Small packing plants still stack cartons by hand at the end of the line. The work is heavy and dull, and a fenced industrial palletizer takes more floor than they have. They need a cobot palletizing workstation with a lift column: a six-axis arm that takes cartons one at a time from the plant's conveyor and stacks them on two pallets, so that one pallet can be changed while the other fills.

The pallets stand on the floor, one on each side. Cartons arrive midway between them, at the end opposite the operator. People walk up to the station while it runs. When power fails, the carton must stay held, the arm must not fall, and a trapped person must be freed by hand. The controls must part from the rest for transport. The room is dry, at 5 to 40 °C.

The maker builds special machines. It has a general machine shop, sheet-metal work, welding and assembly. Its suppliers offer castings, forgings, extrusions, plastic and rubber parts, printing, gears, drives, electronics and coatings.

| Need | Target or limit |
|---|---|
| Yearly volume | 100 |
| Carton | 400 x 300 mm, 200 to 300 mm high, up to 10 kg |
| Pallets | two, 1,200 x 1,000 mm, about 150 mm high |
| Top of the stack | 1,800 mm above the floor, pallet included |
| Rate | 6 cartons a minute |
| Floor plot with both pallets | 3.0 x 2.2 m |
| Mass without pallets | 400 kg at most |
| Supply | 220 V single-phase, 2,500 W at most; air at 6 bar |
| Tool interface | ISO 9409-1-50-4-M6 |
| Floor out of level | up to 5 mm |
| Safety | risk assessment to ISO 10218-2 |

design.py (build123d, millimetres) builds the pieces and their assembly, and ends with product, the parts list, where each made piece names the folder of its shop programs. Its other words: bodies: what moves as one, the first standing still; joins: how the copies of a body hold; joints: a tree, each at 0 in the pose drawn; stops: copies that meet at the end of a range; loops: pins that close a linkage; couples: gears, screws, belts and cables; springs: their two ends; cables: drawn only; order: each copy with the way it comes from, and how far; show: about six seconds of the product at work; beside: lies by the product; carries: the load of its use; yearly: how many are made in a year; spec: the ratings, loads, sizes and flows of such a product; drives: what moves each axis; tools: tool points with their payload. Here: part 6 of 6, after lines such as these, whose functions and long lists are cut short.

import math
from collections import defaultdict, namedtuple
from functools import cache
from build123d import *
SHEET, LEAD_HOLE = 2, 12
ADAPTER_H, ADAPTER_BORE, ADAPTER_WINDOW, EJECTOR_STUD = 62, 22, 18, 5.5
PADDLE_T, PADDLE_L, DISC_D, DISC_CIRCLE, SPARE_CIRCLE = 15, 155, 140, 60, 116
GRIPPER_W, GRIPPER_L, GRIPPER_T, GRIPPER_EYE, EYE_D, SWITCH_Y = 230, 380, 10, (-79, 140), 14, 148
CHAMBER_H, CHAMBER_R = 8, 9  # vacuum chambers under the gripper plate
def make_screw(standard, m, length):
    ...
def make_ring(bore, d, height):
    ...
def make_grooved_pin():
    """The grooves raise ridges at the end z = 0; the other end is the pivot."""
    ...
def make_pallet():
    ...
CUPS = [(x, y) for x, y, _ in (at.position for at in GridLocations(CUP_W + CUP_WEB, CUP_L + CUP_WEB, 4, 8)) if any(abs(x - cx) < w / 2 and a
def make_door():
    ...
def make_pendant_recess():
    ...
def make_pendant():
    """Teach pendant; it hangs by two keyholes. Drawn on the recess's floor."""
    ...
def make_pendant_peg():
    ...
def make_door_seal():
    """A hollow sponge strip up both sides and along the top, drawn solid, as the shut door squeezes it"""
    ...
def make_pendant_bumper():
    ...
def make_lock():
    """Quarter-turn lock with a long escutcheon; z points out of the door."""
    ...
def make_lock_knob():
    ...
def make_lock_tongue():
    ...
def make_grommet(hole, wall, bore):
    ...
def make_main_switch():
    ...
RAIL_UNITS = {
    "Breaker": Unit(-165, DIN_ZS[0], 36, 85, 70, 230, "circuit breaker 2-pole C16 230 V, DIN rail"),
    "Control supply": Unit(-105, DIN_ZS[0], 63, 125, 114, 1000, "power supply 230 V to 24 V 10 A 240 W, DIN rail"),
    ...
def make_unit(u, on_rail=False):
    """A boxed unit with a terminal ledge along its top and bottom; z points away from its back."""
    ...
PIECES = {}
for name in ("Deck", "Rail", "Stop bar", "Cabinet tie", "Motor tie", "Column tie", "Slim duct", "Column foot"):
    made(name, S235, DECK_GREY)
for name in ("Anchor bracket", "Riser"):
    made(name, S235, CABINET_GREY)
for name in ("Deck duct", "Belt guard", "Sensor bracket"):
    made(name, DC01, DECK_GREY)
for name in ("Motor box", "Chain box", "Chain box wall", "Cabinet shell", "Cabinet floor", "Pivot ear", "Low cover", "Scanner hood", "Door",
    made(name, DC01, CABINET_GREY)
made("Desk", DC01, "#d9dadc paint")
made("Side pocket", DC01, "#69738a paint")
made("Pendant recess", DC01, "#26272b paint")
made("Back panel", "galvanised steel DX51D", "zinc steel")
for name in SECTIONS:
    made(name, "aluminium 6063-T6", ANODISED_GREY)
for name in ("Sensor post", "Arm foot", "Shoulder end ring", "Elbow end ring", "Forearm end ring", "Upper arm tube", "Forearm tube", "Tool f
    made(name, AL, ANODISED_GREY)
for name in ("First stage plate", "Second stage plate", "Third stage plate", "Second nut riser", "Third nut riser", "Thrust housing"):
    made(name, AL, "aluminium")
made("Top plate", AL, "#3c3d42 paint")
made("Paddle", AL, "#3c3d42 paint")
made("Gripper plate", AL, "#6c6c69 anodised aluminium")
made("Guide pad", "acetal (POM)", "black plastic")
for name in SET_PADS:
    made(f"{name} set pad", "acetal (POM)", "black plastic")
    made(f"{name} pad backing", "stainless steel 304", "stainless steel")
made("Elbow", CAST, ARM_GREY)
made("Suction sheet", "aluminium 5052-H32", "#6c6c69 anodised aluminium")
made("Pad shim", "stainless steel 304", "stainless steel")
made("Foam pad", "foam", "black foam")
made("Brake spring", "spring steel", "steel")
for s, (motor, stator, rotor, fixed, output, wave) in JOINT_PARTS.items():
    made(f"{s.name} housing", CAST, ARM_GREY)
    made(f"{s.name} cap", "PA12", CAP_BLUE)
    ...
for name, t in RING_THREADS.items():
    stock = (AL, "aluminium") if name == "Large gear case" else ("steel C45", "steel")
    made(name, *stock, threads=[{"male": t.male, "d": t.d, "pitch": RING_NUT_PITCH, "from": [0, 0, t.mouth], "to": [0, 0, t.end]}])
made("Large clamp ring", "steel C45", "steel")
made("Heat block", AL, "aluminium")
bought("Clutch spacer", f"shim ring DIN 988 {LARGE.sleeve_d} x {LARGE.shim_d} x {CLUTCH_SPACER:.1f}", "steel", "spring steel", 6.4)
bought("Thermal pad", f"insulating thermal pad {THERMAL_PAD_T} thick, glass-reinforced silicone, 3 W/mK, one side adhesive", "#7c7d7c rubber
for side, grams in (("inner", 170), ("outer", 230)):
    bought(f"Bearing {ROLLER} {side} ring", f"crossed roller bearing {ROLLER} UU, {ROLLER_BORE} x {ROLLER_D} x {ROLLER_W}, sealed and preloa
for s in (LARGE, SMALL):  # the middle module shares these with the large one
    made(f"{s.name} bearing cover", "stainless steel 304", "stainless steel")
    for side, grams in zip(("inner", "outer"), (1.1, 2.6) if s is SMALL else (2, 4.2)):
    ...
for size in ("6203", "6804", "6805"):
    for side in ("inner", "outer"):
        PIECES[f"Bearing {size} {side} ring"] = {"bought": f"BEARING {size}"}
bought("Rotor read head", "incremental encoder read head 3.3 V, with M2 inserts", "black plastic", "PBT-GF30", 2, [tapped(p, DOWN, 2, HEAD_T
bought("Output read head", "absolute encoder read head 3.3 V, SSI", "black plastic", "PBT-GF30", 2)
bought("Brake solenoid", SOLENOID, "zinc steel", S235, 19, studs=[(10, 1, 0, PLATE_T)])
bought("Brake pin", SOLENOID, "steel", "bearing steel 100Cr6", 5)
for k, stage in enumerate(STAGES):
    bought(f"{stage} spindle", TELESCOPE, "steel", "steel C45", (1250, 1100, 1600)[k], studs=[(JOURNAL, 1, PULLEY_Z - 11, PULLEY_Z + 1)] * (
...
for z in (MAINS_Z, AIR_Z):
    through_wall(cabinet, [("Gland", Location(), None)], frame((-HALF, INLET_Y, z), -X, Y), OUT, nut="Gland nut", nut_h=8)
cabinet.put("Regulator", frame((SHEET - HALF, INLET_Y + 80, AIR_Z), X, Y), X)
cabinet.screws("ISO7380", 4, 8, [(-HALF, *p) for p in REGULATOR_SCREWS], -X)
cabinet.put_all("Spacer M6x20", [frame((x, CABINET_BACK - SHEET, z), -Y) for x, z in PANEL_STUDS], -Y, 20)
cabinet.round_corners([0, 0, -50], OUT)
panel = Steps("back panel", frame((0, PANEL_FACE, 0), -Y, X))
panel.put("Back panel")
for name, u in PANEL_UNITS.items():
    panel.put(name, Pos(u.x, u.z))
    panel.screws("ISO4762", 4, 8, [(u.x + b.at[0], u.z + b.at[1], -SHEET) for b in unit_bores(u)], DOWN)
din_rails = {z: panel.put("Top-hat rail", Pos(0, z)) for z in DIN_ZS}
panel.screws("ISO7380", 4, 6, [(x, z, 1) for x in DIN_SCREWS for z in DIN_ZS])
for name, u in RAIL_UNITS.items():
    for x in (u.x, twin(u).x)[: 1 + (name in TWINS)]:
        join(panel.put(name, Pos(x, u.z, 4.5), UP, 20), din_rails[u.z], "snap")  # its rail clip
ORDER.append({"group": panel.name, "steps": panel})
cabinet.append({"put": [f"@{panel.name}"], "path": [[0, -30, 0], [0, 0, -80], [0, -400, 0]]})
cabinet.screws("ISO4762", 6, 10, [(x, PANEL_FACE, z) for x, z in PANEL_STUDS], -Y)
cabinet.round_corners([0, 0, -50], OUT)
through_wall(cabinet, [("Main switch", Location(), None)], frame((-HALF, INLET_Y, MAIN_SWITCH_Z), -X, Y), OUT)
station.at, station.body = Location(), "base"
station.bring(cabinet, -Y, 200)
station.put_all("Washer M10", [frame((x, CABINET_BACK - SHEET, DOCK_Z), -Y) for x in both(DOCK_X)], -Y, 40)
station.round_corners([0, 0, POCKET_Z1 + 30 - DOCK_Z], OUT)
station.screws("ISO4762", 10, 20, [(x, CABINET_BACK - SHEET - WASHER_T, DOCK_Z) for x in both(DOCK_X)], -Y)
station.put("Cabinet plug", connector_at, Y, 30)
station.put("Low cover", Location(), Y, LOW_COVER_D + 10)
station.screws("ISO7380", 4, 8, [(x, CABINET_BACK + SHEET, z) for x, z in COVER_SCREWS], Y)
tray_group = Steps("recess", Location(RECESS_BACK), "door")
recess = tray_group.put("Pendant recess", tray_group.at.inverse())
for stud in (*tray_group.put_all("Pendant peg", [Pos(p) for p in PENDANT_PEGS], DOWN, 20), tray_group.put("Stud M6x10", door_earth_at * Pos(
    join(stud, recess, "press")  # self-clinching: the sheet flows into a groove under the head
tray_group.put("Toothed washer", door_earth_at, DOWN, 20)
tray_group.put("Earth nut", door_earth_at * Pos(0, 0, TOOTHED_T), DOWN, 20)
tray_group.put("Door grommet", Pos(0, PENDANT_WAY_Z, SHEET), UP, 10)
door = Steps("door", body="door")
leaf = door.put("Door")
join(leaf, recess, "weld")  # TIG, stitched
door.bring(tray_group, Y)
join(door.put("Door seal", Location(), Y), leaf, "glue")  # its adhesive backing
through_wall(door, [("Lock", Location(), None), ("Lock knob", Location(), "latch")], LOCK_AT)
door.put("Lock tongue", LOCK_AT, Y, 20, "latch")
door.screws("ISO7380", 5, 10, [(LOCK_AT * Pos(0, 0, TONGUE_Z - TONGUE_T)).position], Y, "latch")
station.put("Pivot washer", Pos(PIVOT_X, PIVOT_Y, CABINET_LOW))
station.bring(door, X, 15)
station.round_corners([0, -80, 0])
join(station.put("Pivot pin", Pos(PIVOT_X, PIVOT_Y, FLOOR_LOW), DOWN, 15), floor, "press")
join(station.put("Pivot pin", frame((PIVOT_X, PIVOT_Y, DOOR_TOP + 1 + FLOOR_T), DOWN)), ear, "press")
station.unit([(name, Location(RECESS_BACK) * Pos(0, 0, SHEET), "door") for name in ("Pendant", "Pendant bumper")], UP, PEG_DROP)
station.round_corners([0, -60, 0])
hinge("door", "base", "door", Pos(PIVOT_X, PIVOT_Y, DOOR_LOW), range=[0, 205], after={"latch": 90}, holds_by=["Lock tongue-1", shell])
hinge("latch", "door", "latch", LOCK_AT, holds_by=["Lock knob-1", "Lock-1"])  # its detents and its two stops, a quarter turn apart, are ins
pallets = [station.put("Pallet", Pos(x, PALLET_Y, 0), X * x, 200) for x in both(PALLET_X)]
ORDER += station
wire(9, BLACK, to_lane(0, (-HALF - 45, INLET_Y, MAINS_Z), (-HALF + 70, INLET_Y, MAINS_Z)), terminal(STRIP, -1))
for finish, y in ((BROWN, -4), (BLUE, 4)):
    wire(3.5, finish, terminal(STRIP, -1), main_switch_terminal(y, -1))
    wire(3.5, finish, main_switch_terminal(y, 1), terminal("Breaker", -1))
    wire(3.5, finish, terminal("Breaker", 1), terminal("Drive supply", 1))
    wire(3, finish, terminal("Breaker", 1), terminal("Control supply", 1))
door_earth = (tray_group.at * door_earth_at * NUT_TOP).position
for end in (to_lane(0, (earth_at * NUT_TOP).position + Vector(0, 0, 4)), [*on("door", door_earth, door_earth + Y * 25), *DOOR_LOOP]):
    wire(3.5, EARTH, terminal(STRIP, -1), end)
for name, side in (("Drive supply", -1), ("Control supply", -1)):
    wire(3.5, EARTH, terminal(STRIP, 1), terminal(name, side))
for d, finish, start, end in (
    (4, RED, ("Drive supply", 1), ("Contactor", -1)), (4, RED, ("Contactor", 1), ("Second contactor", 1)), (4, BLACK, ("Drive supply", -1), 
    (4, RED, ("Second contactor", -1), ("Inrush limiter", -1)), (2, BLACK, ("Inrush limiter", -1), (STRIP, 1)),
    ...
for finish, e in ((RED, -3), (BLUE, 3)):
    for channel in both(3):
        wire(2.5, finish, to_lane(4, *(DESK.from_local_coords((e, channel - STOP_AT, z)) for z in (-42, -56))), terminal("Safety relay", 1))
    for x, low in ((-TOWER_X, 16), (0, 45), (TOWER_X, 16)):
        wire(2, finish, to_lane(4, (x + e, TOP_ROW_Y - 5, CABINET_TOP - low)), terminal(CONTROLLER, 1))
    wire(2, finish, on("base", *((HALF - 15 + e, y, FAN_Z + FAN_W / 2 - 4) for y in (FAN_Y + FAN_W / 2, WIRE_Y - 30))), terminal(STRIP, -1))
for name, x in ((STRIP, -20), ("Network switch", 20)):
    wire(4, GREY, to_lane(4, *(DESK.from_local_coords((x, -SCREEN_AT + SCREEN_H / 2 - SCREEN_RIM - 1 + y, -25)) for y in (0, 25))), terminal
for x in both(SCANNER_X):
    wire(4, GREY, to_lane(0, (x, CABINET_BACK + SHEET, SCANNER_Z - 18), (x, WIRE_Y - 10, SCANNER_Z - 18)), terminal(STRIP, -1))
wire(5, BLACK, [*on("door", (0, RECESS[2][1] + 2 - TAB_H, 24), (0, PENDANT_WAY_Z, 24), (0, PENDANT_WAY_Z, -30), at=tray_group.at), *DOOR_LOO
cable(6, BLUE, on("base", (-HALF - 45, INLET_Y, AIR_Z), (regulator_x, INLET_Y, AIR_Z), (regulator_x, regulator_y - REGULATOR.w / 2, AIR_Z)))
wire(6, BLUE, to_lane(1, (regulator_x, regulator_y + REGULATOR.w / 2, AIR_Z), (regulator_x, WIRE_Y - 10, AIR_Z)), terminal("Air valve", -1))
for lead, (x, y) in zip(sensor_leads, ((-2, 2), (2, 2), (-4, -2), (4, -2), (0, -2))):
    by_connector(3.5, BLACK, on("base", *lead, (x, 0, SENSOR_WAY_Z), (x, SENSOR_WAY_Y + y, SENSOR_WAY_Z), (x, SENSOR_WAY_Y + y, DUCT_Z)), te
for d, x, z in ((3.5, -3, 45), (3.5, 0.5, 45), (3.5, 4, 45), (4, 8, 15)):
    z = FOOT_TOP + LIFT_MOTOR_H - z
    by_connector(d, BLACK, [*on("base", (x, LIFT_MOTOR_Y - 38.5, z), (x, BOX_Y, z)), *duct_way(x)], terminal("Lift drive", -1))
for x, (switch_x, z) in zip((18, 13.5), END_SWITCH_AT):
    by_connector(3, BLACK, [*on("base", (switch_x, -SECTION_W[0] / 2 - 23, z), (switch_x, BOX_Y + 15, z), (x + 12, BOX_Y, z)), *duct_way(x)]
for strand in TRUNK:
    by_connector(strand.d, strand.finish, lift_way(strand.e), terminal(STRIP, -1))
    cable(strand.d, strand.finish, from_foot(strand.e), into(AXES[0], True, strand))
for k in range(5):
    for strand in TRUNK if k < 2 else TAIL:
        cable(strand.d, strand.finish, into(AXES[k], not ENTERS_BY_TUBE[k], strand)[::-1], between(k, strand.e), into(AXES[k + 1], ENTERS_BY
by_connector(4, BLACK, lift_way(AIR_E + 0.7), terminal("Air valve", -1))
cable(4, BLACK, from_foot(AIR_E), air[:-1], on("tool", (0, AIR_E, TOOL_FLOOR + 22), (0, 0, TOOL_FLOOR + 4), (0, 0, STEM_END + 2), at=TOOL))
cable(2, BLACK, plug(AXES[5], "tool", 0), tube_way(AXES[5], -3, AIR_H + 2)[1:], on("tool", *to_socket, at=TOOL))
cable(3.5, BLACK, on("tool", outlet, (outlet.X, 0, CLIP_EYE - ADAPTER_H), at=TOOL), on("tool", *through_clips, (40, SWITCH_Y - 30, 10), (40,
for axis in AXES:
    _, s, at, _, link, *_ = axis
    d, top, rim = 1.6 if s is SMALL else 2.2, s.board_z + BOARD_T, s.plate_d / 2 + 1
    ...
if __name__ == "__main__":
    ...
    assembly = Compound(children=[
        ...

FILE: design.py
        *[at * make_unit(RAIL_UNITS["Safety relay"], True) for at in PLACES["Safety relay"]],  # Safety relay
        *[at * make_unit(RAIL_UNITS["Contactor"], True) for at in PLACES["Contactor"]],  # Contactor
        *[at * make_unit(RAIL_UNITS["Inrush limiter"], True) for at in PLACES["Inrush limiter"]],  # Inrush limiter
        *[at * make_unit(RAIL_UNITS["Network switch"], True) for at in PLACES["Network switch"]],  # Network switch
        *[at * make_unit(RAIL_UNITS["DC breaker"], True) for at in PLACES["DC breaker"]],  # DC breaker
        *[at * make_unit(RAIL_UNITS["Terminal strip"], True) for at in PLACES["Terminal strip"]],  # Terminal strip
        *[at * make_unit(RAIL_UNITS["Brake chopper"], True) for at in PLACES["Brake chopper"]],  # Brake chopper
        *[at * make_main_switch() for at in PLACES["Main switch"]],  # Main switch
        *[at * make_pendant_recess() for at in PLACES["Pendant recess"]],  # Pendant recess
        *[at * make_pendant_peg() for at in PLACES["Pendant peg"]],  # Pendant peg
        *[at * make_grommet(LEAD_HOLE, SHEET, 6) for at in PLACES["Door grommet"]],  # Door grommet
        *[at * make_door() for at in PLACES["Door"]],  # Door
        *[at * make_door_seal() for at in PLACES["Door seal"]],  # Door seal
        *[at * make_lock() for at in PLACES["Lock"]],  # Lock
        *[at * make_lock_knob() for at in PLACES["Lock knob"]],  # Lock knob
        *[at * make_lock_tongue() for at in PLACES["Lock tongue"]],  # Lock tongue
        *[at * make_ring(5.3, 10, 1) for at in PLACES["Pivot washer"]],  # Pivot washer
        *[at * make_grooved_pin() for at in PLACES["Pivot pin"]],  # Pivot pin
        *[at * make_pendant() for at in PLACES["Pendant"]],  # Pendant
        *[at * make_pendant_bumper() for at in PLACES["Pendant bumper"]],  # Pendant bumper
        *[at * make_pallet() for at in PLACES["Pallet"]],  # Pallet
        *[at * make_screw("ISO7380", 3, 6) for at in PLACES["Button screw M3x6"]],  # Button screw M3x6
        *[at * make_screw("ISO7380", 4, 6) for at in PLACES["Button screw M4x6"]],  # Button screw M4x6
        *[at * make_screw("ISO7380", 4, 8) for at in PLACES["Button screw M4x8"]],  # Button screw M4x8
        *[at * make_screw("ISO7380", 4, 12) for at in PLACES["Button screw M4x12"]],  # Button screw M4x12
        *[at * make_screw("ISO7380", 5, 10) for at in PLACES["Button screw M5x10"]],  # Button screw M5x10
        *[at * make_screw("ISO7380", 5, 12) for at in PLACES["Button screw M5x12"]],  # Button screw M5x12
        *[at * make_screw("ISO7380", 6, 12) for at in PLACES["Button screw M6x12"]],  # Button screw M6x12
        *[at * make_screw("ISO4762", 2, 10) for at in PLACES["Cap screw M2x10"]],  # Cap screw M2x10
        *[at * make_screw("ISO4762", 3, 8) for at in PLACES["Cap screw M3x8"]],  # Cap screw M3x8
        *[at * make_screw("ISO4762", 3, 10) for at in PLACES["Cap screw M3x10"]],  # Cap screw M3x10
        *[at * make_screw("ISO4762", 3, 12) for at in PLACES["Cap screw M3x12"]],  # Cap screw M3x12
        *[at * make_screw("ISO4762", 3, 35) for at in PLACES["Cap screw M3x35"]],  # Cap screw M3x35
        *[at * make_screw("ISO4762", 4, 8) for at in PLACES["Cap screw M4x8"]],  # Cap screw M4x8
        *[at * make_screw("ISO4762", 4, 10) for at in PLACES["Cap screw M4x10"]],  # Cap screw M4x10
        *[at * make_screw("ISO4762", 4, 12) for at in PLACES["Cap screw M4x12"]],  # Cap screw M4x12
        *[at * make_screw("ISO4762", 4, 45) for at in PLACES["Cap screw M4x45"]],  # Cap screw M4x45
        *[at * make_screw("ISO4762", 5, 12) for at in PLACES["Cap screw M5x12"]],  # Cap screw M5x12
        *[at * make_screw("ISO4762", 5, 14) for at in PLACES["Cap screw M5x14"]],  # Cap screw M5x14
        *[at * make_screw("ISO4762", 5, 16) for at in PLACES["Cap screw M5x16"]],  # Cap screw M5x16
        *[at * make_screw("ISO4762", 5, 45) for at in PLACES["Cap screw M5x45"]],  # Cap screw M5x45
        *[at * make_screw("ISO4762", 5, 75) for at in PLACES["Cap screw M5x75"]],  # Cap screw M5x75
        *[at * make_screw("ISO4762", 6, 10) for at in PLACES["Cap screw M6x10"]],  # Cap screw M6x10
        *[at * make_screw("ISO4762", 6, 25) for at in PLACES["Cap screw M6x25"]],  # Cap screw M6x25
        *[at * make_screw("ISO4762", 6, 30) for at in PLACES["Cap screw M6x30"]],  # Cap screw M6x30
        *[at * make_screw("ISO4762", 6, 40) for at in PLACES["Cap screw M6x40"]],  # Cap screw M6x40
        *[at * make_screw("ISO4762", 6, 80) for at in PLACES["Cap screw M6x80"]],  # Cap screw M6x80
        *[at * make_screw("ISO4762", 8, 16) for at in PLACES["Cap screw M8x16"]],  # Cap screw M8x16
        *[at * make_screw("ISO4762", 8, 30) for at in PLACES["Cap screw M8x30"]],  # Cap screw M8x30
        *[at * make_screw("ISO4762", 10, 20) for at in PLACES["Cap screw M10x20"]],  # Cap screw M10x20
        *[at * make_screw("ISO4762", 16, 20) for at in PLACES["Cap screw M16x20"]],  # Cap screw M16x20
        *[at * make_screw("ISO4762", 20, 40) for at in PLACES["Cap screw M20x40"]],  # Cap screw M20x40
        *[at * make_screw("ISO10642", 3, 10) for at in PLACES["Countersunk screw M3x10"]],  # Countersunk screw M3x10
        *[at * make_screw("ISO10642", 4, 12) for at in PLACES["Countersunk screw M4x12"]],  # Countersunk screw M4x12
        *[at * make_screw("ISO10642", 5, 16) for at in PLACES["Countersunk screw M5x16"]],  # Countersunk screw M5x16
        *[at * make_screw("ISO10642", 5, 20) for at in PLACES["Countersunk screw M5x20"]],  # Countersunk screw M5x20
        *[at * make_screw("ISO10642", 6, 20) for at in PLACES["Countersunk screw M6x20"]],  # Countersunk screw M6x20
        *[at * make_screw("ISO10642", 12, 60) for at in PLACES["Countersunk screw M12x60"]],  # Countersunk screw M12x60
        *[at * make_screw("ISO4026", 3, 4) for at in PLACES["Set screw M3x4"]],  # Set screw M3x4
        *[at * make_screw("ISO4026", 4, 6) for at in PLACES["Set screw M4x6"]],  # Set screw M4x6
        *[at * make_screw("ISO4026", 10, 10) for at in PLACES["Set screw M10x10"]],  # Set screw M10x10
    ])

product = {
    "name": "Cobot palletizing workstation with lift column",
    "yearly": 100,

    "pieces": PIECES,
    "bodies": BODIES,
    "joins": JOINS,
    "joints": JOINTS,
    "couples": COUPLES,
    "loops": LOOPS,
    "stops": STOPS,
    "springs": SPRINGS,
    "drives": DRIVES,
    "tools": [{"on": "Gripper plate-1", "at": list(TOOL.position + Vector(-PADDLE_L, 0, PADDLE_Z + FOAM_Z)), "payload_kg": 10}],
    "carries": [{"on": ["Gripper plate-1"], "newtons": 100}],
    "beside": pallets,  # they stand loose on the floor
    # Rails
    #   230 V, 11 A: gland, terminal strip, main switch, C16 breaker, both supplies; earth to the shell's stud, the door's stud and both supplies
    #   48 V, 42 A: drive supply, two contactors in series, the inrush limiter, which charges the drives' capacitors with 10 A at most, then one C20 breaker each for the lift drive and the arm, on 2.5 mm2; the chopper takes what the arm feeds back
    #     The arm draws 20 A on average and the supply's 42 A for seconds, through XT60 plugs as far as J3; from there a 10 A fuse feeds the wrists on two 0.75 mm2 a pole
    #   24 V, 10 A: control supply, terminal strip with 4 A fuses; controller, safety relay, network switch, touchscreen, fan, scanners, sensors, and the lift drive's logic, brake output and end switches
    #   12 V, 1 A and 3.3 V, 2 A: two step-down converters on each driver board, for its gates and for its encoders and controller
    # Loads and inputs
    #   J1 to J6 motors (30, 30, 19, 7, 7 and 7 A peak): three leads each to the motor socket of the joint's own driver board
    #   J1 to J6 brakes (0.8 A for 50 ms, then 0.13 A): two leads each to the brake socket, switched on the board; without power the spring drops the pin
    #   J1 to J6 rotor and output encoders: one flat cable each to their sockets on the board
    #   driver boards: plus, minus and the RS-485 pair from the terminal strip through the cabinet's connector, duct, chain and the arm's connector to J1, then from board to board
    #   vacuum switch: one cable of three cores over the M8 socket in the tool flange to the J6 board: 12 V behind a 0.2 A self-resetting fuse, and 1 to 5 V into a divider; the drives' bus stays inside the arm
    #   lift motor (18 A): three leads through duct and connector to the lift drive; its encoder and brake: one cable; both end switches: one cable each
    #   stop button: two channels of two leads to the safety relay; the motors brake at once, and 1 s later both contactors and the brake pins drop; the stars' clutches take what still moves
    #   contactors: two coil leads each from the safety relay; both mirror contacts lie in series in its feedback circuit, so that it can't be reset with a welded one
    #   start button, towers and air valve: two leads each to the controller; pendant: one cable over the door's loop to the controller
    #   sensors, under the frame and up the riser to the connector and the terminal strip: two see the pallets, one the carton, and the posts' two anyone who steps onto the deck
    #   scanners: through the back wall to the terminal strip; fan: two leads to the terminal strip
    # Air, 6 bar: gland, regulator, valve, then a 4 mm tube beside the arm's leads and through both connectors to the tool flange's coupling, where 53 l/min leave the ejector 4 bar; the valve is open without power, so that the carton stays held
    # The boards' plugs and the cable ties at the chain's ends and on the back panel are left out
    "cables": CABLES,
    "order": ORDER,
    "show": [
        {"move": {"J1": -90, "J2": 22, "J3": 8, "J4": 30, "J5": 15}, "seconds": 1.3},
        {"move": {"J2": 34, "J3": 3, "J4": 37, "J5": 0}, "seconds": 0.5},
        {"move": {"J2": 5, "J3": -8, "J4": -3}, "seconds": 0.7},
        {"move": {"J1": -180, "J6": 90}, "seconds": 1.8},
        {"move": {"J2": 45, "J3": -5, "J4": 40}, "seconds": 0.8},
        {"move": {"J2": 10, "J3": 0, "J4": 10, "J6": 0}, "seconds": 0.8},
        {"move": {"lift": -150}, "seconds": 4.6, "steady": True},
    ],
    "spec": {
        "grams": 350000,
        "volts": 220,
        "watts": 2500,
        "flows": [{"of": "air", "bar": 0.6, "in": list(TOOL.position + Vector(CUPS[0][0] - PADDLE_L, CUPS[0][1], PADDLE_Z + CHAMBER_H / 2 - GRIPPER_T)), "out": list(TOOL.position + Vector(0, 0, -ADAPTER_H - 5)), "bore": 3}],  # up to 0.6 bar of vacuum, from the farthest chamber to the ejector
        "mates": [["Tool flange-1", "PCD 50"], ["Arm foot-1", "PCD 170"]],
    },
}
